Crews who lift and level heavy loads with several hydraulic jacks often have only one pump. They need a four-valve hydraulic manifold block: one feed, four hose outlets, and a hand-operated needle valve for each outlet. The operator must be able to raise one jack while the others hold, trim them level, and let a load down slowly. Oil therefore flows, and must be held, in both directions. The relief valve is at the pump.

The block bolts to an existing bracket and stands outdoors in rain and grit. It runs on mineral hydraulic oil. A worn valve must be replaceable without undoing the hoses or scrapping the block. It is a mid-priced professional tool: cost matters, but less than safety under load. About 1,500 are needed a year.

| Need | Target or limit |
|---|---|
| Working pressure | 690 bar |
| Burst pressure | at least twice working pressure |
| Ports | 3/8-18 NPTF female: four outlets, and a feed port at each end |
| Bracket | four 8 mm bolts, 152.4 × 45.3 mm |
| Shut valve | no visible leak, pressure from either side |
| Pressure loss, valve open | at most 5 bar at 10 l/min |
| Handle torque at 690 bar | at most 5 N m, including shutting |
| Travel | shut to open in at most 5 turns, the first 1.5 or more for fine control |
| Ends of travel | positive stops; the stem cannot be unscrewed under pressure |
| Rough use | 8 N m by hand at either stop, no damage |
| Gap between neighbouring handles | at least 12 mm at any angle |
| Envelope, ports plugged, valves open | 320 × 85 × 140 mm |
| Mass | at most 10 kg |

# The design

**What 690 bar does to a hand valve**

1. **Load cases.** 690 bar is 69 N/mm². Three loads follow from it: the thrust that ejects a stem, the thrust that lifts a valve out of the block, and the bursting of the walls. The fourth is a hand's 8 N m at either stop. I keep plain walls below half of yield at working pressure, as a basis for the burst target.

**One block, four cartridges**

2. **A single block.** Four line valves joined by tees would add at least four pressurised taper joints and could not bolt to the bracket as one piece. In a block, one 11 mm gallery runs end to end under the valves, so either end can take the feed.

3. **Screw-in cartridges.** Seats cut directly in the block would save four housings, but one scored seat would scrap the whole block. Each valve is therefore a cartridge with its own seat, in a 3/4-16 UNF cavity.

4. **Pitch 76.2 mm.** Handles 61 mm across with a 12 mm gap need at least 73 mm. The 320 mm limit allows (320 − 61)/3 = 86 mm. Half the bolt spacing, 76.2 mm, fits between and puts each bolt pair midway between two valves.

5. **Bar 63.5 mm square, 266.7 mm long.** A 57.15 mm bar would leave only 1.2 mm outside the 9.5 mm bolt holes; this one leaves 4.35 mm.

6. **Tempered 42CrMo4, yield 650 N/mm².** The thinnest outside wall is 6 mm, below the threads of the end ports. Taken as a cylinder of radii 8.5 and 14.5 mm, its equivalent stress is √3 × 69 × 14.5²/(14.5² − 8.5²) = 182 N/mm². That is under half of 650. It is over half of the 275 N/mm² of a common structural aluminium, so aluminium loses despite its weight. A tightened taper fitting also wedges this wall outward; that stress comes on top and must still be worked out.

**A stem thin enough to turn, thick enough to hold**

7. **Stem 7.94 mm, 5/16-24 UNF thread.** Thrust is 69 × π/4 × 7.94² = 3.4 kN. At a friction of 0.12 the thread takes 0.67 N m per kN. With 1 kN on the seat, shutting takes 4.4 × 0.67 = 2.9 N m, plus 0.9 at the cone and an estimated 0.4 at the seal: about 4.2 N m. A 10 mm stem with a 1 mm pitch would need about 6.5 N m. A 6 mm stem with a 4.7 mm thread relief would see 390 N/mm² of torsion at 8 N m, above the shear yield of the steel. Here the 6.5 mm relief sees 148 N/mm². The material is tempered 420 stainless, yield 600 N/mm².

8. **The thread runs in the oil.** Above the seal it would be dry and open to grit. Below it, it is lubricated and protected. Its 2.7° lead angle is self-locking, so a setting stays put.

9. **A slender tip for fine control.** A plain 40° cone on a 5 mm seat opens about 5 mm² in one turn. A tip tapering from 4.9 to 4.6 mm over 2 mm stays in the orifice for two turns and opens 1.8 mm² at one turn and 3 mm² at two. Two more turns clear the orifice. Lift is 4 × 1.058 = 4.2 mm. Lowering is harder: scaled from 0.8 bar at 10 l/min, a 690 bar load drives 10 × 1.8/19.6 × √(690/0.8) = 27 l/min through one turn's opening, which is no slow descent. Before release the tip must be changed to fit the orifice closely and meter through a tapered notch, sized for 690 bar; that adds a grinding cut. Trials must settle the notch's size, and a clearance that leaks little yet doesn't jam once the cone has pressed the seat edge inward. The model doesn't yet have this tip.

10. **Stops.** The cone on its seat is the lower stop. A 10 mm collar under the cap's 8.3 mm hole is the upper one, and it keeps the stem in.

**Sealing from both sides**

11. **Stem seal.** A 7.59 × 2.62 mm O-ring sits in a 12.4 mm open bore with 15% squeeze and a backup ring on the air side. A bronze gland closes the bore and guides the stem. Adjustable packing would need retightening; pressure works the O-ring by itself. The load on the gland is 69 × π/4 × (12.4² − 7.94²) = 4.9 kN. The cap, at 40 N m, clamps it with about 13 kN.

12. **Nose seal.** The pump presses from below and a held load from above, so the 10.82 × 1.78 mm ring has a backup ring on each side. Squeeze is 20%.

13. **Cartridge joint.** Thrust over the whole 20.6 mm mouth would be 23 kN. Tightening to 95–122 N m gives about 29–38 kN at a nut factor of 0.17, so the hexagon stays seated. The undercut carries 38 kN on 161 mm², or 236 N/mm². The hexagon bears on only 93 mm², at about 400 N/mm². Tempered 42CrMo4 carries both. The mouth seal follows SAE J1926, whose heavy-duty stud is rated at only 630 bar, 60 bar short. A shoulder seal below the thread therefore keeps pressure off the mouth: a 12.42 × 1.78 mm ring in a 15.9 mm bore. Oil presses it only from below, so it has one backup ring, above. It cuts the thrust to 69 × π/4 × 15.9² = 13.7 kN, against the 21 kN that the mouth would carry at 630 bar. It takes 10 mm of length in housing, stem and cavity, which sets the outlets and gallery lower. If the shoulder ring leaks, the mouth ring hides it, and the mouth carries the full 23 kN, above its rating though below the 29 kN of tightening. The joint must still pass a burst test, and hold 690 bar with the shoulder ring left out.

**How each piece is made**

- **Body:** sawn bar, milled, gun-drilled, taper-tapped, deburred by hand where drillings cross, blackened. Cavities use stock drills, with tap run-out and lead-ins for the shoulder and nose seals.
- **Housing and cap:** turned from the same 22.2 mm hexagon bar and blackened. The housing's seal bore, stem thread and seat are cut in one chucking, so the cone meets its seat squarely.
- **Gland:** turned phosphor bronze, sleeve and guide in one chucking.
- **Stem:** turned, square milled, needle hardened, cone and seal land ground together.
- **Handle:** die-cast zinc, plated. At 6,000 a year a die is worthwhile for a cored cross with a taper square.
- **Bought:** M6 thin nuts, FKM O-rings, split PTFE backup rings, six 3/8 NPTF plugs, thread tape.

**Order of assembly**

1. Flush the body and check the crossings for burrs.
2. Slide the gland onto the stem from the needle end, then the backup ring and O-ring over a thin sleeve that covers the thread.
3. Screw the stem into the housing, push rings and gland home, and pack the gland's well with grease.
4. Fit the mouth, shoulder and nose rings.
5. Back the needle off, screw the cartridge in and tighten it with a deep socket. The cap's hexagon can stop at any angle and would block the socket, so it goes on afterwards.
6. Fit cap, handle and nut, with thread-locking adhesive on the nut.
7. Proof-test with valves open, then test each seat from both sides. Fit the taped plugs.

**Check against the brief**

- **Working pressure 690 bar:** plain walls calculated at 182 N/mm² or less in the body; to be proved by test where drillings cross. The shoulder seal keeps pressure off the mouth joint, which is rated at 630 bar; to be proved by the burst test.
- **Burst:** to be tested.
- **Ports and bracket:** met; six 3/8-18 NPTF ports, 9.5 mm holes at 152.4 × 45.3 mm.
- **Shut leakage, both ways:** to be tested.
- **Pressure loss:** 10 l/min through 19.6 mm² is 8.5 m/s, about 0.8 bar at the orifice. With side holes and drillings I expect about 2 bar; to be tested.
- **Handle torque:** 4.2 N m estimated; to be tested.
- **Travel:** 4 turns, met; fine control missed when lowering at 690 bar. A full load's descent is to be timed with the changed tip, and the seat edge checked for scoring where the tip re-enters.
- **Stops and captive stem:** met; the 10 mm collar can't pass the cap's 8.3 mm hole.
- **8 N m at the stops:** to be tested. The cap's 3.5 mm roof and the seat edge are the places to watch. Their stresses must be calculated first; if too high, the roof gets thicker and the seat a small chamfer.
- **Handle gap:** met; 15.1 mm, at least 12 asked.
- **Envelope:** met; 290 × 75 × 123 mm, within 320 × 85 × 140. The handles set the length.
- **Mass:** met; 8.5 kg of the 10 allowed.
- **Valve replacement with hoses on:** met; the cartridge comes out from above.
- **Rain and grit:** seal and grease protect the stem; to be tested. Blackening won't keep rust off the body, housings, caps and plugs: before release their finish must change to one such as zinc-nickel, its thickness allowed for in threads and seal bores.
- **Cost:** not costed; pieces and assembly are still to be priced at 1,500 a year.

**Trade-offs I accept**

- The ports are tapped from a 14.7 mm drilled hole without taper reaming. I estimate only two to three turns of fully closed thread, so tape is needed.
- Only 1.8 mm of steel separates each end port from the outer cavity's floor. Both sides carry gallery pressure.
- The end ports lie 14.5 mm above the bracket. If the bracket reaches past the block, a feed fitting can be at most 29 mm across.
- The branches are not pressure-compensated: the least loaded jack moves first, and the operator trims by hand.
- A scored seat costs a new cartridge.

design.py (build123d, millimetres) builds the pieces and their assembly, and ends with product, the parts list, where each made piece names the folder of its shop programs. Its other words: bodies: what moves as one, the first standing still; joins: how the copies of a body hold; joints: a tree, each at 0 in the pose drawn; holds_by: the pair that keeps a setting, or hand, or load; stops: copies that meet at the end of a range; order: each copy with the way it comes from, and how far; show: about six seconds of the product at work; stands: false if it is held, hung or bolted down; mounted: what a wall, door or bench holds; yearly: how many are made in a year; spec: the ratings, loads, sizes and flows of such a product.

FILE: design.py
"""Four-valve hydraulic metering manifold, 690 bar: one gallery feeds four outlets through needle valves."""
from math import atan, degrees, pi, radians, tan

from build123d import *


# Threads: major diameter, pitch
PORT_D, PORT_PITCH = 17.05, 1.411  # 3/8-18 NPTF to ASME B1.20.3, at the face of the port
PORT_TAPER, HAND_TIGHT = 16, 6.1  # 1:16 on the diameter, and the engagement L1
CAVITY_D, CAVITY_PITCH = 19.05, 1.588  # 3/4-16 UNF
NECK_D, NECK_PITCH = 17.46, 1.058  # 11/16-24 UNEF
SCREW_D, SCREW_PITCH = 7.94, 1.058  # 5/16-24 UNF; it lies under the stem seal and runs in the oil
STUD_D, STUD_PITCH = 6, 1  # M6

# Seals: AS568 O-rings of 90 Shore as bore and cord, and their backup rings
STEM_RING = (7.59, 2.62)  # -109
MOUTH_RING = (16.36, 2.21)  # -908
SHOULDER_RING = (12.42, 1.78)  # -014
NOSE_RING = (10.82, 1.78)  # -013
BACKUP_T, BACKUP_SLIT = 1.2, 0.2

# Body: 2 1/2 in square, standing on z = 0
LENGTH, SIDE, EDGE_BREAK = 266.7, 63.5, 0.5
VALVES, VALVE_PITCH, VALVE_FROM_REAR = 4, 76.2, 25.4
OUTLET_BELOW_TOP, GALLERY_Z = 24.3, 14.5
MOUNT_D, MOUNT_SPAN, MOUNT_FROM_EDGE, MOUNT_SINK_D = 9.5, 152.4, 9.1, 11
SPOT_D, SPOT_DEEP = 30, 0.8
PORT_SINK_D = 17.6
PORT_DEEP = 14.6  # 10.3 of full thread (L1 + L3) and three pitches for the lead of the taper tap
# 37/64 in, the dryseal tap drill for an unreamed hole: a wrenched fitting's roots crush two to three full turns of crest
PORT_DRILL_D, PORT_DRILL_DEEP = 14.7, 18
GALLERY_D, BRANCH_D = 11, 6
BRANCH_DROP = 3  # a branch leaves its outlet below the centre, to pass under the shoulder seal
DRILL_POINT = 140

# Valve cavity: depths under the spotface
MOUTH_D, MOUTH_DEEP, MOUTH_ANGLE = 20.6, 2.5, 15  # SAE J1926 O-ring cone
CAVITY_THREAD_DEEP = 17  # a bottoming tap leaves the 14.3 of full thread that SAE J1926 asks
TAP_ROOM_D, TAP_ROOM_DEEP = 17.5, 18
CHAMBER_D, CHAMBER_DEEP = 15.9, 29.8  # the bore of the shoulder seal, and under it the ring chamber
SHOULDER_LEAD_D, LEAD_D, LEAD_ANGLE = 17, 15.4, 30  # lead-ins for the shoulder and nose seals
NOSE_BORE_D, NOSE_BORE_DEEP, NOSE_DRILL_D, NOSE_DRILL_DEEP = 14.3, 37.7, 14, 38.2

# Housing: heights from the face that seats in the spotface; oiled and tightened to 95 to 122 N m
HEX_AF, HEX_H, HEX_CHAMFER = 22.225, 6.8, 30  # 7/8 in bar
HEX_FACE_D, HEX_SEAT_D = 21.6, 25  # the underside bears out to its corners
COLLAR_D, COLLAR_TOP = 20, 8.5
NECK_TOP, NECK_CHAMFER, NECK_RELIEF_D, NECK_RELIEF_W = 19.3, 0.7, 16, 2.2
UNDERCUT_D, UNDERCUT_W, HOUSING_THREAD_L = 16.5, 2.6, 14  # the heavy-duty stud length of SAE J1926-2
SHOULDER_D, SHOULDER_FOOT, WAIST_D, WAIST_FOOT = 15.82, -23.9, 13, -30.3  # the waist gives the oil room round the side holes
SHOULDER_GROOVE_D, SHOULDER_GROOVE_TOP, SHOULDER_GROOVE_W = 13.05, -19.4, 3.5
NOSE_D, NOSE_L, NOSE_CHAMFER = 14.22, 37.4, 0.6
NOSE_GROOVE_D, NOSE_GROOVE_TOP, NOSE_GROOVE_W = 11.45, -31.2, 4.7
GLAND_D, GLAND_W, GLAND_LEAD_D, GLAND_LEAD_L = 12.4, 4.4, 13.3, 1.2  # open bore for the stem seal
THROAT_D, THROAT_BOTTOM = 8.2, -2.5
TAP_DRILL_D, TAP_BOTTOM = 6.9, -17  # the tap goes four pitches past the full thread of the shut stem
ORIFICE_D, SEAT_Z, SIDE_HOLE_D, SIDE_HOLE_Z = 5, -31, 3.2, -28.6
THREAD_CHAMFER = 1.1

# Gland: heights from the end that lies on the backup ring
SLEEVE_D, SLEEVE_L, FLANGE_D, FLANGE_T = 12.35, 10.8, 15.8, 2
GUIDE_D, GUIDE_L, WELL_D = 8, 4.5, 10.3  # the well, in which the stem's stop travels, is packed with grease

# Cap: heights from its mouth; tightened to 40 N m on the gland's flange
CAP_H, CAP_TOP_D, CAP_HOLE_D = 16, 20.5, 8.3
CAP_DEEP, CAP_SINK_D, CAP_RELIEF_D, CAP_RELIEF_W = 12.5, 18, 17.8, 2.5

# Stem: heights as for the housing
STEM_D, HANDLE_Z, STEM_TOP, DOME_H = 7.94, 42, 56.5, 1.8
NEEDLE_D, CONE_ANGLE, TURNS = 6.5, 20, 4
TIP_D, TIP_ROOT_D, TIP_L = 4.6, 4.9, 2  # a slender tip meters in the orifice for the first two turns
SCREW_FOOT, SCREW_TOP, LAND_FOOT = -13.4, -3, -1.4
LAND_LEAD_L, LAND_LEAD_ANGLE, LAND_LEAD_R = 1.2, 20, 1  # lead-in for the stem seal to ISO 3601-2, below the ring at full lift
STOP_D, STOP_H, STOP_CHAMFER, LAND_RELIEF_D, LAND_RELIEF_W = 10, 2.5, 0.2, 7.5, 1.5
SQUARE_L, SQUARE_TAKE_UP, SQUARE_RUNOUT_R, STUD_RELIEF_D, STUD_RELIEF_W = 7.8, 1, 4, 4.7, 1.6

# Handle: heights from the underside of its hub
HANDLE_R, ARM_TIP_W, ARM_ROOT_W, WEB_R, TIP_R, EDGE_R = 30.5, 7.2, 8.8, 13, 2.4, 1.5
HUB_H, HUB_FLAT_R, ARM_RISE, ARM_UNDER_RISE = 9.2, 8.5, 3, 2.4
PARTING_Z, DRAFT_UP, DRAFT_DOWN = 4.5, 4, 2
WALL, ROOF, BOSS_D, RIB_W, CORE_R, ROOF_R, CORE_DRAFT = 2, 2.6, 12, 2, 1.1, 0.5, 2.5
SOCKET_AF, SOCKET_R, SOCKET_TAPER = 6.1, 0.8, 10  # a square that widens 1:10 downward and wedges on the stem

# Bought parts
NUT_AF, NUT_H = 10, 3  # ISO 4035 M6, tightened to 2 N m
PLUG_D, PLUG_KEY, PLUG_SINK_D, PLUG_ROUND = 17.15, 7.94, 9.6, 1.5
PLUG_L, PLUG_KEY_DEEP = 12.7, 6.35
TAPE_CREST_D, TAPE_ROOT_D, TAPE_CRESTS = 18, 17.4, 3  # the thread shows through the tape

# Where the threads happen to stop, in degrees
HANDLE_TURN, NUT_TURN = 44, 35
HOUSING_TURNS, CAP_TURNS = (43, 45, 47, 50), (2, 41, 4, 1)

VALVE_XS = [(i - (VALVES - 1) / 2) * VALVE_PITCH for i in range(VALVES)]
VALVE_Y = SIDE / 2 - VALVE_FROM_REAR
SPOT_Z = SIDE - SPOT_DEEP
OUTLET_Z = SIDE - OUTLET_BELOW_TOP
MOUNT_ACROSS = SIDE - 2 * MOUNT_FROM_EDGE
PORT_MEAN_D = round(PORT_D - HAND_TIGHT / 2 / PORT_TAPER, 2)  # a taper thread is listed by its diameter midway along L1
PORT_SINK_DEEP = (PORT_SINK_D - PORT_D) / (2 - 1 / PORT_TAPER)
PLUG_OUT = PLUG_L - HAND_TIGHT  # as shipped; a 5/16 in key gives a plug two more turns for use
PLUG_TAPER_OUT = (PLUG_D - PORT_D) * PORT_TAPER  # so far outside the port, the taper meets the plug's full diameter
POINT_SLOPE = tan(radians(90 - DRILL_POINT / 2))
MOUTH_FOOT_D = MOUTH_D - 2 * MOUTH_DEEP * tan(radians(MOUTH_ANGLE))
SHOULDER_LEAD_TOP = TAP_ROOM_DEEP + (TAP_ROOM_D - SHOULDER_LEAD_D) / 2 * POINT_SLOPE
SHOULDER_LEAD_FOOT = SHOULDER_LEAD_TOP + (SHOULDER_LEAD_D - CHAMBER_D) / 2 / tan(radians(LEAD_ANGLE))
LEAD_TOP = CHAMBER_DEEP + (CHAMBER_D - LEAD_D) / 2 * POINT_SLOPE
LEAD_FOOT = LEAD_TOP + (LEAD_D - NOSE_BORE_D) / 2 / tan(radians(LEAD_ANGLE))
TAP_DRILL_BOTTOM = SEAT_Z + (TAP_DRILL_D - ORIFICE_D) / 2 * POINT_SLOPE
GLAND_TOP = NECK_TOP - SLEEVE_L
GLAND_FLOOR = GLAND_TOP - GLAND_W
CEILING_Z = NECK_TOP + FLANGE_T
LIFT = TURNS * SCREW_PITCH
STOP_TOP = CEILING_Z - LIFT  # this shoulder meets the cap at full lift
STOP_FOOT = STOP_TOP - STOP_H
LAND_TOP = STOP_FOOT - LAND_RELIEF_W
LAND_LEAD_TOP = LAND_FOOT + LAND_LEAD_L
LAND_LEAD_D = STEM_D - 2 * LAND_LEAD_L * tan(radians(LAND_LEAD_ANGLE))
SCREW_CHAMFER = (SCREW_D - NEEDLE_D) / 2
CONE_SLOPE = tan(radians(CONE_ANGLE))
CONE_TOP = SEAT_Z + (NEEDLE_D - ORIFICE_D) / 2 / CONE_SLOPE
CONE_FOOT = SEAT_Z - (ORIFICE_D - TIP_ROOT_D) / 2 / CONE_SLOPE
TIP_Z = CONE_FOOT - TIP_L
SQUARE_TOP = HANDLE_Z + SQUARE_L
DOME_R = (STUD_D**2 / 4 + DOME_H**2) / (2 * DOME_H)

UP, DOWN = (Align.CENTER, Align.CENTER, Align.MIN), (Align.CENTER, Align.CENTER, Align.MAX)
# Port faces, with z pointing out of the body: four outlets, then both ends of the gallery
OUTLETS = [Plane((x, -SIDE / 2, OUTLET_Z), (1, 0, 0), (0, -1, 0)).location for x in VALVE_XS]
INLETS = [Plane((s * LENGTH / 2, VALVE_Y, GALLERY_Z), (0, s, 0), (s, 0, 0)).location for s in (-1, 1)]
PORTS = OUTLETS + INLETS
SEATS = [Pos(x, VALVE_Y, SPOT_Z) for x in VALVE_XS]


def turned(outline):
    """A solid of revolution about z, from its outline as (diameter, z)."""
    with BuildPart(mode=Mode.PRIVATE) as solid:
        with BuildSketch(Plane.XZ):
            Polygon(*[(d / 2, z) for d, z in outline], align=None)
        revolve(axis=Axis.Z)
    return solid.part


def hexagon(across_flats, height, foot_d, top_d):
    """A length of hexagon bar on z = 0, its corners chamfered down to a round face at each end."""
    over, slope = 1.2 * across_flats, tan(radians(HEX_CHAMFER)) / 2
    with BuildPart(mode=Mode.PRIVATE) as bar:
        with BuildSketch():
            RegularPolygon(across_flats / 2, 6, major_radius=False)
        extrude(amount=height)
        add(turned([(0, 0), (foot_d, 0), (over, (over - foot_d) * slope), (over, height - (over - top_d) * slope),
                    (top_d, height), (0, height)]), mode=Mode.INTERSECT)
    return bar.part


def pipe_d(z):
    """The major diameter of the pipe thread, at z outside the face of its port."""
    return PORT_D + z / PORT_TAPER


def make_body():
    port = turned([
        (0, 0), (PORT_SINK_D, 0), *[(pipe_d(z), z) for z in (-PORT_SINK_DEEP, -PORT_DEEP)], (PORT_DRILL_D, -PORT_DEEP),
        (PORT_DRILL_D, -PORT_DRILL_DEEP), (0, -PORT_DRILL_DEEP)])
    cavity = turned([
        (0, SPOT_DEEP), (SPOT_D, SPOT_DEEP), (SPOT_D, 0), (MOUTH_D, 0), (MOUTH_FOOT_D, -MOUTH_DEEP),
        (CAVITY_D, -MOUTH_DEEP - (MOUTH_FOOT_D - CAVITY_D) / 2), (CAVITY_D, -CAVITY_THREAD_DEEP),
        (TAP_ROOM_D, -CAVITY_THREAD_DEEP), (TAP_ROOM_D, -TAP_ROOM_DEEP), (SHOULDER_LEAD_D, -SHOULDER_LEAD_TOP),
        (CHAMBER_D, -SHOULDER_LEAD_FOOT), (CHAMBER_D, -CHAMBER_DEEP), (LEAD_D, -LEAD_TOP),
        (NOSE_BORE_D, -LEAD_FOOT), (NOSE_BORE_D, -NOSE_BORE_DEEP), (NOSE_DRILL_D, -NOSE_BORE_DEEP),
        (NOSE_DRILL_D, -NOSE_DRILL_DEEP), (BRANCH_D, -NOSE_DRILL_DEEP), (BRANCH_D, GALLERY_Z - SPOT_Z), (0, GALLERY_Z - SPOT_Z)])
    with BuildPart() as body:
        Box(LENGTH, SIDE, SIDE, align=UP)
        chamfer(body.edges(), EDGE_BREAK)
        # Mounting holes, sunk at both ends
        with Locations(Plane.XY.offset(SIDE), -Plane.XY):
            with GridLocations(MOUNT_SPAN, MOUNT_ACROSS, 2, 2):
                CounterSinkHole(MOUNT_D / 2, MOUNT_SINK_D / 2, SIDE / 2, 90)
        # The gallery, the six ports, and a branch from each outlet to its valve
        with Locations(INLETS[0]):
            Hole(GALLERY_D / 2, LENGTH)
        with Locations(*PORTS):
            add(port, mode=Mode.SUBTRACT)
        with Locations(*OUTLETS), Locations((0, -BRANCH_DROP)):
            Hole(BRANCH_D / 2, SIDE - VALVE_FROM_REAR)
        # Valve cavities, each open to the gallery below it
        with Locations(*SEATS):
            add(cavity, mode=Mode.SUBTRACT)
    return body.part


def make_housing():
    c, relief_top = THREAD_CHAMFER, COLLAR_TOP + NECK_RELIEF_W
    with BuildPart() as housing:
        add(hexagon(HEX_AF, HEX_H, HEX_SEAT_D, HEX_FACE_D))
        # Collar and neck for the cap
        add(turned([
            (0, HEX_H), (COLLAR_D, HEX_H), (COLLAR_D, COLLAR_TOP), (NECK_RELIEF_D, COLLAR_TOP), (NECK_RELIEF_D, relief_top),
            (NECK_D, relief_top), (NECK_D, NECK_TOP - NECK_CHAMFER), (NECK_D - 2 * NECK_CHAMFER, NECK_TOP), (0, NECK_TOP)]))
        # Undercut for the mouth seal, thread, shoulder, waist and nose
        add(turned([
            (0, 0), (UNDERCUT_D, 0), (UNDERCUT_D, -UNDERCUT_W), (CAVITY_D, -UNDERCUT_W - (CAVITY_D - UNDERCUT_D) / 2),
            (CAVITY_D, c - HOUSING_THREAD_L), (CAVITY_D - 2 * c, -HOUSING_THREAD_L), (SHOULDER_D, -HOUSING_THREAD_L),
            (SHOULDER_D, SHOULDER_FOOT), (WAIST_D, SHOULDER_FOOT), (WAIST_D, WAIST_FOOT), (NOSE_D, WAIST_FOOT),
            (NOSE_D, NOSE_CHAMFER - NOSE_L), (NOSE_D - 2 * NOSE_CHAMFER, -NOSE_L), (0, -NOSE_L)]))
        with Locations((0, 0, SHOULDER_GROOVE_TOP - SHOULDER_GROOVE_W)):
            add(make_ring(SHOULDER_GROOVE_D, CHAMBER_D, SHOULDER_GROOVE_W), mode=Mode.SUBTRACT)
        with Locations((0, 0, NOSE_GROOVE_TOP - NOSE_GROOVE_W)):
            add(make_ring(NOSE_GROOVE_D, NOSE_BORE_D, NOSE_GROOVE_W), mode=Mode.SUBTRACT)
        # Open bore for the stem seal and its gland, with a lead-in
        add(turned([(0, NECK_TOP), (GLAND_LEAD_D, NECK_TOP), (GLAND_D, NECK_TOP - GLAND_LEAD_L),
                    (GLAND_D, GLAND_FLOOR), (0, GLAND_FLOOR)]), mode=Mode.SUBTRACT)
        # Throat, stem thread and orifice; the orifice's upper edge is the seat
        add(turned([
            (0, GLAND_FLOOR), (THROAT_D, GLAND_FLOOR), (THROAT_D, THROAT_BOTTOM),
            (SCREW_D, THROAT_BOTTOM - (THROAT_D - SCREW_D) / 2 * POINT_SLOPE), (SCREW_D, TAP_BOTTOM), (TAP_DRILL_D, TAP_BOTTOM),
            (TAP_DRILL_D, TAP_DRILL_BOTTOM), (ORIFICE_D, SEAT_Z), (ORIFICE_D, -NOSE_L), (0, -NOSE_L)]), mode=Mode.SUBTRACT)
        # Four side holes into the ring chamber
        with Locations((0, 0, SIDE_HOLE_Z)):
            for across in ((90, 0, 0), (0, 90, 0)):
                Cylinder(SIDE_HOLE_D / 2, CAVITY_D, rotation=across, mode=Mode.SUBTRACT)
    return housing.part


def make_gland():
    """Closes the seal's bore and guides the stem; the cap clamps its flange on the housing's neck"""
    with BuildPart() as gland:
        Cylinder(SLEEVE_D / 2, SLEEVE_L, align=UP)
        with Locations((0, 0, SLEEVE_L + FLANGE_T)):
            Cylinder(FLANGE_D / 2, FLANGE_T, align=DOWN)
            CounterBoreHole(GUIDE_D / 2, WELL_D / 2, SLEEVE_L + FLANGE_T - GUIDE_L)
    return gland.part


def make_cap():
    with BuildPart() as cap:
        add(hexagon(HEX_AF, CAP_H, HEX_FACE_D, CAP_TOP_D))
        with Locations(-Plane.XY):
            CounterSinkHole(NECK_D / 2, CAP_SINK_D / 2, CAP_DEEP, 90)
        # Thread relief under the ceiling, which is the stem's upper stop
        with Locations((0, 0, CAP_DEEP)):
            Cylinder(CAP_RELIEF_D / 2, CAP_RELIEF_W, align=DOWN, mode=Mode.SUBTRACT)
        Hole(CAP_HOLE_D / 2)
    return cap.part


def flat_line():
    """Both ends of the line that runs beside a flat of the stem's square, one run-out radius off it, as (x, z)."""
    return [((SOCKET_AF + (HUB_H - h) / SOCKET_TAPER) / 2 + SQUARE_RUNOUT_R, HANDLE_Z + h) for h in (HUB_H, -SQUARE_TAKE_UP)]


def make_stem():
    c, relief_top, dome_foot = STOP_CHAMFER, SQUARE_TOP + STUD_RELIEF_W, STEM_TOP - DOME_H
    with BuildPart() as stem:
        # Metering tip, cone, thread and seal land
        add(turned([
            (0, TIP_Z), (TIP_D, TIP_Z), (TIP_ROOT_D, CONE_FOOT), (NEEDLE_D, CONE_TOP), (NEEDLE_D, SCREW_FOOT),
            (SCREW_D, SCREW_FOOT + SCREW_CHAMFER), (SCREW_D, SCREW_TOP), (NEEDLE_D, SCREW_TOP), (NEEDLE_D, LAND_FOOT),
            (LAND_LEAD_D, LAND_FOOT), (STEM_D, LAND_LEAD_TOP), (STEM_D, LAND_TOP),
            (LAND_RELIEF_D, LAND_TOP), (LAND_RELIEF_D, STOP_FOOT), (0, STOP_FOOT)]))
        # The lead-in blends into the land
        fillet(stem.edges().filter_by(GeomType.CIRCLE).sort_by_distance((STEM_D / 2, 0, LAND_LEAD_TOP))[0], LAND_LEAD_R)
        # Stop, shank and stud
        add(turned([
            (0, STOP_FOOT), (STOP_D, STOP_FOOT), (STOP_D, STOP_TOP - c), (STOP_D - 2 * c, STOP_TOP), (STEM_D, STOP_TOP),
            (STEM_D, SQUARE_TOP), (STUD_RELIEF_D, SQUARE_TOP), (STUD_RELIEF_D, relief_top), (STUD_D, relief_top),
            (STUD_D, dome_foot), (0, dome_foot)]))
        # Domed end
        with BuildSketch(Plane.XZ):
            with BuildLine():
                RadiusArc((0, STEM_TOP), (STUD_D / 2, dome_foot), DOME_R)
                Polyline((STUD_D / 2, dome_foot), (0, dome_foot), (0, STEM_TOP))
            make_face()
        revolve(axis=Axis.Z)
        # Taper square that drives from the handle
        with BuildSketch(*[Plane.XZ.rotated((0, 0, turn)) for turn in range(0, 360, 90)]):
            SlotArc(Edge.make_line(*flat_line()), 2 * SQUARE_RUNOUT_R)
        extrude(amount=STEM_D, both=True, mode=Mode.SUBTRACT)
    return stem.part


def dished(foot, top):
    """The room between two shallow cones that are flat at the hub, each as (height there, rise at the arms' tips)."""
    flat, rim = 2 * HUB_FLAT_R, 4 * HANDLE_R - 2 * HUB_FLAT_R
    return turned([(0, foot[0]), (flat, foot[0]), (rim, foot[0] + 2 * foot[1]),
                   (rim, top[0] + 2 * top[1]), (flat, top[0]), (0, top[0])]).rotate(Axis.Z, 45)


def drafted(sketch, plane, height, angle):
    """A sketch extruded from a plane, with sides that lean in by the angle."""
    with BuildPart(mode=Mode.PRIVATE) as solid:
        with BuildSketch(plane):
            add(sketch)
        extrude(amount=height)
        draft(solid.faces() - solid.faces().filter_by(Plane.XY), plane, angle)
    return solid.part


def handle_outline():
    """The cross as it is on the parting plane."""
    with BuildSketch(mode=Mode.PRIVATE) as cross:
        with PolarLocations(0, 4):
            Polygon((0, -ARM_ROOT_W / 2), (HANDLE_R, -ARM_TIP_W / 2), (HANDLE_R, ARM_TIP_W / 2), (0, ARM_ROOT_W / 2), align=None)
        fillet(cross.vertices().sort_by_distance((0, 0, 0))[:4], WEB_R)
        fillet(cross.vertices().sort_by_distance((0, 0, 0))[-8:], TIP_R)
    return cross.sketch


def handle_form():
    """The outside of the handle: the cross, drafted both ways, with arms that rise to their tips."""
    outline, parting = handle_outline(), Plane.XY.offset(PARTING_Z)
    with BuildPart(mode=Mode.PRIVATE) as form:
        add(drafted(outline, parting, HUB_H, DRAFT_UP))
        add(drafted(outline, -parting, HUB_H, DRAFT_DOWN))
        add(dished((0, ARM_UNDER_RISE), (HUB_H, ARM_RISE)), mode=Mode.INTERSECT)
        dishes = form.faces().sort_by(SortBy.AREA)[-2:]
        fillet([edge for face in dishes for edge in face.outer_wire().edges()], EDGE_R)
    return form.part


def handle_pocket():
    """What the die cores out under one arm, up to the boss and the ribs that tie it to the walls"""
    outline = handle_outline()
    with BuildSketch(mode=Mode.PRIVATE) as plan:
        add(outline)
        offset(amount=-WALL)
        with Locations((RIB_W / 2**0.5, 0)):
            Rectangle(HANDLE_R, HANDLE_R, rotation=-45, align=Align.MIN, mode=Mode.INTERSECT)
        Circle(HANDLE_R - 2 * WALL, mode=Mode.INTERSECT)
        Circle(BOSS_D / 2, mode=Mode.SUBTRACT)
        corners = plan.vertices().sort_by(Axis.X)
        fillet(corners[:4] + corners[-2:], CORE_R)
    with BuildPart(mode=Mode.PRIVATE) as pocket:
        add(drafted(plan.sketch, Plane.XY, HUB_H + ARM_RISE - ROOF, CORE_DRAFT))
        split(bisect_by=Plane((HUB_FLAT_R, 0, HUB_H - ROOF), z_dir=(-ARM_RISE, 0, HANDLE_R - HUB_FLAT_R)), keep=Keep.BOTTOM)
        fillet(pocket.faces().sort_by(Axis.Z)[-1].edges(), ROOF_R)
    return pocket.part


def handle_socket():
    """The taper square hole for the stem, which the die cores from below"""
    mouth = SOCKET_AF + HUB_H / SOCKET_TAPER
    return drafted(RectangleRounded(mouth, mouth, SOCKET_R), Plane.XY, HUB_H, degrees(atan(0.5 / SOCKET_TAPER)))


def make_handle():
    form, pocket, socket = handle_form(), handle_pocket(), handle_socket()
    with BuildPart() as handle:
        add(form)
        with PolarLocations(0, 4):
            add(pocket, mode=Mode.SUBTRACT)
        add(socket, mode=Mode.SUBTRACT)
    return handle.part


def make_nut():
    with BuildPart() as nut:
        add(hexagon(NUT_AF, NUT_H, NUT_AF - 0.2, NUT_AF - 0.2))
        Hole(STUD_D / 2)
    return nut.part


def make_plug():
    """3/8-18 NPTF socket plug, with z = 0 where it meets the face of its port when hand-tight."""
    with BuildPart() as plug:
        add(turned([(0, -HAND_TIGHT), *[(pipe_d(z), z) for z in (-HAND_TIGHT, PLUG_TAPER_OUT)], (PLUG_D, PLUG_OUT), (0, PLUG_OUT)]))
        fillet(plug.edges().filter_by(GeomType.CIRCLE).sort_by(Axis.Z)[-1], PLUG_ROUND)
        chamfer(plug.edges().filter_by(GeomType.CIRCLE).sort_by(Axis.Z)[0], THREAD_CHAMFER)
        with Locations((0, 0, PLUG_OUT)):
            Cone(0, PLUG_SINK_D / 2, PLUG_SINK_D / 2 * tan(radians(HEX_CHAMFER)), align=DOWN, mode=Mode.SUBTRACT)
        with BuildSketch(Plane.XY.offset(PLUG_OUT)):
            RegularPolygon(PLUG_KEY / 2, 6, major_radius=False)
        extrude(amount=-PLUG_KEY_DEEP, mode=Mode.SUBTRACT)
    return plug.part


def make_tape():
    """The band of tape that stands out of a port's mouth; the film that lubricates the dryseal thread is left out"""
    ridges = [(TAPE_CREST_D if i % 2 else TAPE_ROOT_D, i * PORT_PITCH / 2) for i in range(1, 2 * TAPE_CRESTS)]
    with BuildPart() as tape:
        add(turned([(pipe_d(-PORT_SINK_DEEP), -PORT_SINK_DEEP), (PORT_SINK_D, 0), *ridges,
                    (PLUG_D, ridges[-1][1]), (PLUG_D, PLUG_TAPER_OUT)]))
    return tape.part


def make_ring(bore, outside, height):
    """A plain ring on z = 0."""
    with BuildPart(mode=Mode.PRIVATE) as ring:
        Cylinder(outside / 2, height, align=UP)
        Hole(bore / 2)
    return ring.part


def make_backup_ring(bore, outside):
    """Slit on the slant, so that it can be wound into its groove."""
    with BuildPart() as ring:
        add(make_ring(bore, outside, BACKUP_T))
        with Locations((outside / 2, 0, BACKUP_T / 2)):
            Box(outside, BACKUP_SLIT, 3 * BACKUP_T, rotation=(45, 0, 0), mode=Mode.SUBTRACT)
    return ring.part


def make_o_ring(bore, cord):
    """Drawn at its free size, not stretched and squeezed"""
    with BuildPart() as ring:
        Torus((bore + cord) / 2, cord / 2)
    return ring.part


def thread(male, d, pitch, z0, z1, at=Location()):
    return {"male": male, "d": d, "pitch": pitch, "from": spot(at, z0), "to": spot(at, z1)}


def pipe_thread(male, z0, z1, at=Location()):
    return {**thread(male, PORT_MEAN_D, PORT_PITCH, z0, z1, at), "taper": f"1:{PORT_TAPER}"}


def spot(at, z):
    """The point at z on the axis of a port or a valve."""
    return list((at * Pos(0, 0, z)).position)


def o_ring(size):
    return {"bought": f"ORING {size[0]}x{size[1]}", "material": "rubber FKM", "finish": "black rubber"}


def put(copy, way, travel):
    return {"put": [copy], "from": way, "travel": travel}


def fit_valve(n):
    """The cartridge is built aside, and tightened with a deep socket before its cap and handle go on."""
    above, below = [0, 0, 1], [0, 0, -1]
    return [
        {"group": f"packed stem {n}", "steps": [
            {"put": [f"Stem-{n}"]}, *[put(f"{piece}-{n}", below, 50) for piece in ("Gland", "Stem backup ring", "Stem O-ring")]]},
        {"group": f"cartridge {n}", "steps": [
            {"put": [f"Housing-{n}"]}, put(f"@packed stem {n}", above, 55),
            put(f"Housing O-ring-{n}", below, 40), put(f"Shoulder backup ring-{n}", below, 20),
            put(f"Shoulder O-ring-{n}", below, 20), put(f"Nose backup ring-{n}", below, 10),
            put(f"Nose O-ring-{n}", below, 10), put(f"Nose backup ring-{n + VALVES}", below, 10)]},
        put(f"@cartridge {n}", above, 40), put(f"Cap-{n}", above, 50),
        put(f"Handle-{n}", above, 20), put(f"Handle nut-{n}", above, 10)]


def fit_plug(n, at):
    return [
        {"group": f"taped plug {n}", "steps": [{"put": [f"Pipe plug-{n}"]}, {"put": [f"Thread tape-{n}"], "in_place": "wound"}]},
        put(f"@taped plug {n}", list(Plane(at).z_dir), PLUG_L)]


if __name__ == "__main__":
    body, housing, cap, stem, handle = make_body(), make_housing(), make_cap(), make_stem(), make_handle()
    gland, nut, plug, tape = make_gland(), make_nut(), make_plug(), make_tape()
    stem_ring, mouth_ring, nose_ring = make_o_ring(*STEM_RING), make_o_ring(*MOUTH_RING), make_o_ring(*NOSE_RING)
    stem_backup, nose_backup = make_backup_ring(STEM_D, GLAND_D), make_backup_ring(NOSE_GROOVE_D, NOSE_BORE_D)
    stem_backup_z = GLAND_TOP - BACKUP_T
    # The shoulder seal keeps pressure off the mouth; oil presses it only from below, so its one backup ring lies above
    shoulder_ring, shoulder_backup = make_o_ring(*SHOULDER_RING), make_backup_ring(SHOULDER_GROOVE_D, CHAMBER_D)
    shoulder_backup_z = SHOULDER_GROOVE_TOP - BACKUP_T
    # The nose seal is pressed from below by the pump and from above by a held load: a backup ring on each side
    nose_backup_zs = NOSE_GROOVE_TOP - BACKUP_T, NOSE_GROOVE_TOP - NOSE_GROOVE_W
    assembly = Compound(children=[
        Location() * body,  # Body-1
        *[at * Rot(0, 0, turn) * housing for at, turn in zip(SEATS, HOUSING_TURNS)],  # Housing
        *[at * Pos(0, 0, GLAND_TOP) * gland for at in SEATS],  # Gland
        *[at * Pos(0, 0, CEILING_Z - CAP_DEEP) * Rot(0, 0, turn) * cap for at, turn in zip(SEATS, CAP_TURNS)],  # Cap
        *[at * Rot(0, 0, HANDLE_TURN) * stem for at in SEATS],  # Stem
        *[at * Pos(0, 0, HANDLE_Z) * Rot(0, 0, HANDLE_TURN) * handle for at in SEATS],  # Handle
        *[at * Pos(0, 0, HANDLE_Z + HUB_H) * Rot(0, 0, NUT_TURN) * nut for at in SEATS],  # Handle nut
        *[at * Pos(0, 0, stem_backup_z) * stem_backup for at in SEATS],  # Stem backup ring
        *[at * Pos(0, 0, stem_backup_z - (GLAND_W - BACKUP_T) / 2) * stem_ring for at in SEATS],  # Stem O-ring
        *[at * Pos(0, 0, -MOUTH_DEEP / 2) * mouth_ring for at in SEATS],  # Housing O-ring
        *[at * Pos(0, 0, shoulder_backup_z) * shoulder_backup for at in SEATS],  # Shoulder backup ring
        *[at * Pos(0, 0, shoulder_backup_z - (SHOULDER_GROOVE_W - BACKUP_T) / 2) * shoulder_ring for at in SEATS],  # Shoulder O-ring
        *[at * Pos(0, 0, z) * nose_backup for z in nose_backup_zs for at in SEATS],  # Nose backup ring
        *[at * Pos(0, 0, NOSE_GROOVE_TOP - NOSE_GROOVE_W / 2) * nose_ring for at in SEATS],  # Nose O-ring
        *[at * plug for at in PORTS],  # Pipe plug
        *[at * tape for at in PORTS],  # Thread tape
    ])

NUMBERS = range(1, VALVES + 1)
OPEN, THROTTLED = 360 * TURNS, 180
BAR, HAND_TORQUE = 690, 8  # the rating, and a hand's full force on the cross in N m
STEM_THRUST = round(BAR / 10 * pi * STEM_D**2 / 4)
PTFE = {"material": "PTFE", "finish": "white plastic", "flexible": True}

product = {
    "name": "Four-valve hydraulic manifold",
    "yearly": 1500,
    # The 42CrMo4 and 420 bars are bought hardened and tempered, to a yield of 650 and 600 N/mm2 or more
    "pieces": {
        "Body": {"folder": "body", "material": "alloy steel 42CrMo4", "finish": "#54585f blackened steel", "threads": [
            *[thread(False, CAVITY_D, CAVITY_PITCH, -MOUTH_DEEP, -CAVITY_THREAD_DEEP, at) for at in SEATS],
            *[pipe_thread(False, 0, -PORT_DEEP, at) for at in PORTS]]},
        "Housing": {"folder": "housing", "material": "alloy steel 42CrMo4", "finish": "blackened steel", "threads": [
            thread(True, CAVITY_D, CAVITY_PITCH, -UNDERCUT_W, -HOUSING_THREAD_L),
            thread(True, NECK_D, NECK_PITCH, NECK_TOP, COLLAR_TOP + NECK_RELIEF_W),
            thread(False, SCREW_D, SCREW_PITCH, THROAT_BOTTOM, TAP_BOTTOM)]},
        "Gland": {"folder": "gland", "material": "phosphor bronze", "finish": "bronze"},
        "Cap": {"folder": "cap", "material": "alloy steel 42CrMo4", "finish": "blackened steel", "threads": [
            thread(False, NECK_D, NECK_PITCH, 0, CAP_DEEP - CAP_RELIEF_W)]},
        "Stem": {"folder": "stem", "material": "stainless steel 420", "finish": "stainless steel", "threads": [
            thread(True, SCREW_D, SCREW_PITCH, SCREW_FOOT, SCREW_TOP),
            thread(True, STUD_D, STUD_PITCH, STEM_TOP - DOME_H, SQUARE_TOP + STUD_RELIEF_W)]},
        "Handle": {"folder": "handle", "material": "zinc", "finish": "satin chrome"},
        "Handle nut": {"bought": "ISO4035 M6"},
        "Stem O-ring": o_ring(STEM_RING),
        "Housing O-ring": o_ring(MOUTH_RING),
        "Shoulder O-ring": o_ring(SHOULDER_RING),
        "Nose O-ring": o_ring(NOSE_RING),
        "Stem backup ring": {"bought": "split PTFE backup ring, size -109", "grams": 0.2, **PTFE},
        "Shoulder backup ring": {"bought": "split PTFE backup ring, size -014", "grams": 0.17, **PTFE},
        "Nose backup ring": {"bought": "split PTFE backup ring, size -013", "grams": 0.15, **PTFE},
        "Pipe plug": {"bought": "hexagon socket pipe plug 3/8-18 NPTF, alloy steel, 690 bar", "material": "alloy steel 42CrMo4",
                      "finish": "blackened steel", "grams": 19,
                      "threads": [pipe_thread(True, PLUG_OUT, -HAND_TIGHT)]},
        "Thread tape": {"bought": "PTFE thread seal tape, four turns", "grams": 0.2, **PTFE},
    },
    "bodies": {"block": ["Body-1"], **{f"needle {n}": [f"Stem-{n}", f"Handle-{n}", f"Handle nut-{n}"] for n in NUMBERS}},
    "joins": [
        *[[f"Handle nut-{n}", f"Stem-{n}", "glue"] for n in NUMBERS],  # thread-locking adhesive
        *[[f"Thread tape-{n}", f"Pipe plug-{n}", "linked"] for n in range(1, len(PORTS) + 1)]],  # wound on and pinched in the thread
    # A setting is kept by the self-locking stem thread as well as by the grip of the O-ring
    "joints": [{"name": f"valve {n}", "type": "screw", "on": "block", "moves": f"needle {n}", "at": spot(at, HEX_H), "axis": [0, 0, 1],
                "pitch": SCREW_PITCH, "range": [0, OPEN], "holds_by": [f"Stem O-ring-{n}", f"Stem-{n}"]} for n, at in zip(NUMBERS, SEATS)],
    "stops": [{"joint": f"valve {n}", "at": at, "between": [f"Stem-{n}", f"{piece}-{n}"]}
              for n in NUMBERS for at, piece in ((0, "Housing"), (OPEN, "Cap"))],
    "order": [{"put": ["Body-1"]}, *[step for n in NUMBERS for step in fit_valve(n)],
              *[step for n, at in enumerate(PORTS, 1) for step in fit_plug(n, at)]],
    "show": [*[{"move": {f"valve {n}": OPEN}, "seconds": 1} for n in NUMBERS],
             {"move": {"valve 2": THROTTLED, "valve 3": THROTTLED}, "seconds": 0.8},
             {"move": {f"valve {n}": 0 for n in NUMBERS}, "seconds": 1.5}],
    "stands": False,
    "mounted": ["Body-1"],
    "spec": {
        "size": [LENGTH + 2 * PLUG_OUT, SIDE + PLUG_OUT, SPOT_Z + STEM_TOP],
        "grams": 8500,
        "mates": [["Body-1", "3/8 NPTF"], ["Body-1", f"holes {MOUNT_SPAN} x {MOUNT_ACROSS:g}"]],
        "work": [{"drive": f"valve {n}", "by": "hand", "out": f"valve {n}", "travel": LIFT, "newtons": STEM_THRUST} for n in NUMBERS],
        "loads": [{"in": "Body-1", "bar": BAR}, *[{"in": f"Housing-{n}", "bar": BAR} for n in NUMBERS],
                  *[{"joint": f"valve {n}", "newton_metres": HAND_TORQUE} for n in NUMBERS]],
        # Each branch lifts from the pump, and holds or lowers its load the other way
        "flows": [{"of": "hydraulic oil", "bar": BAR, "in": spot(start, -PORT_DEEP), "out": spot(end, -PORT_DEEP),
                   "open": {f"valve {n}": OPEN}, "shut": {f"valve {n}": 0}, "bore": ORIFICE_D}
                  for n, at in zip(NUMBERS, OUTLETS) for start, end in ((INLETS[0], at), (at, INLETS[0]))],
    },
}
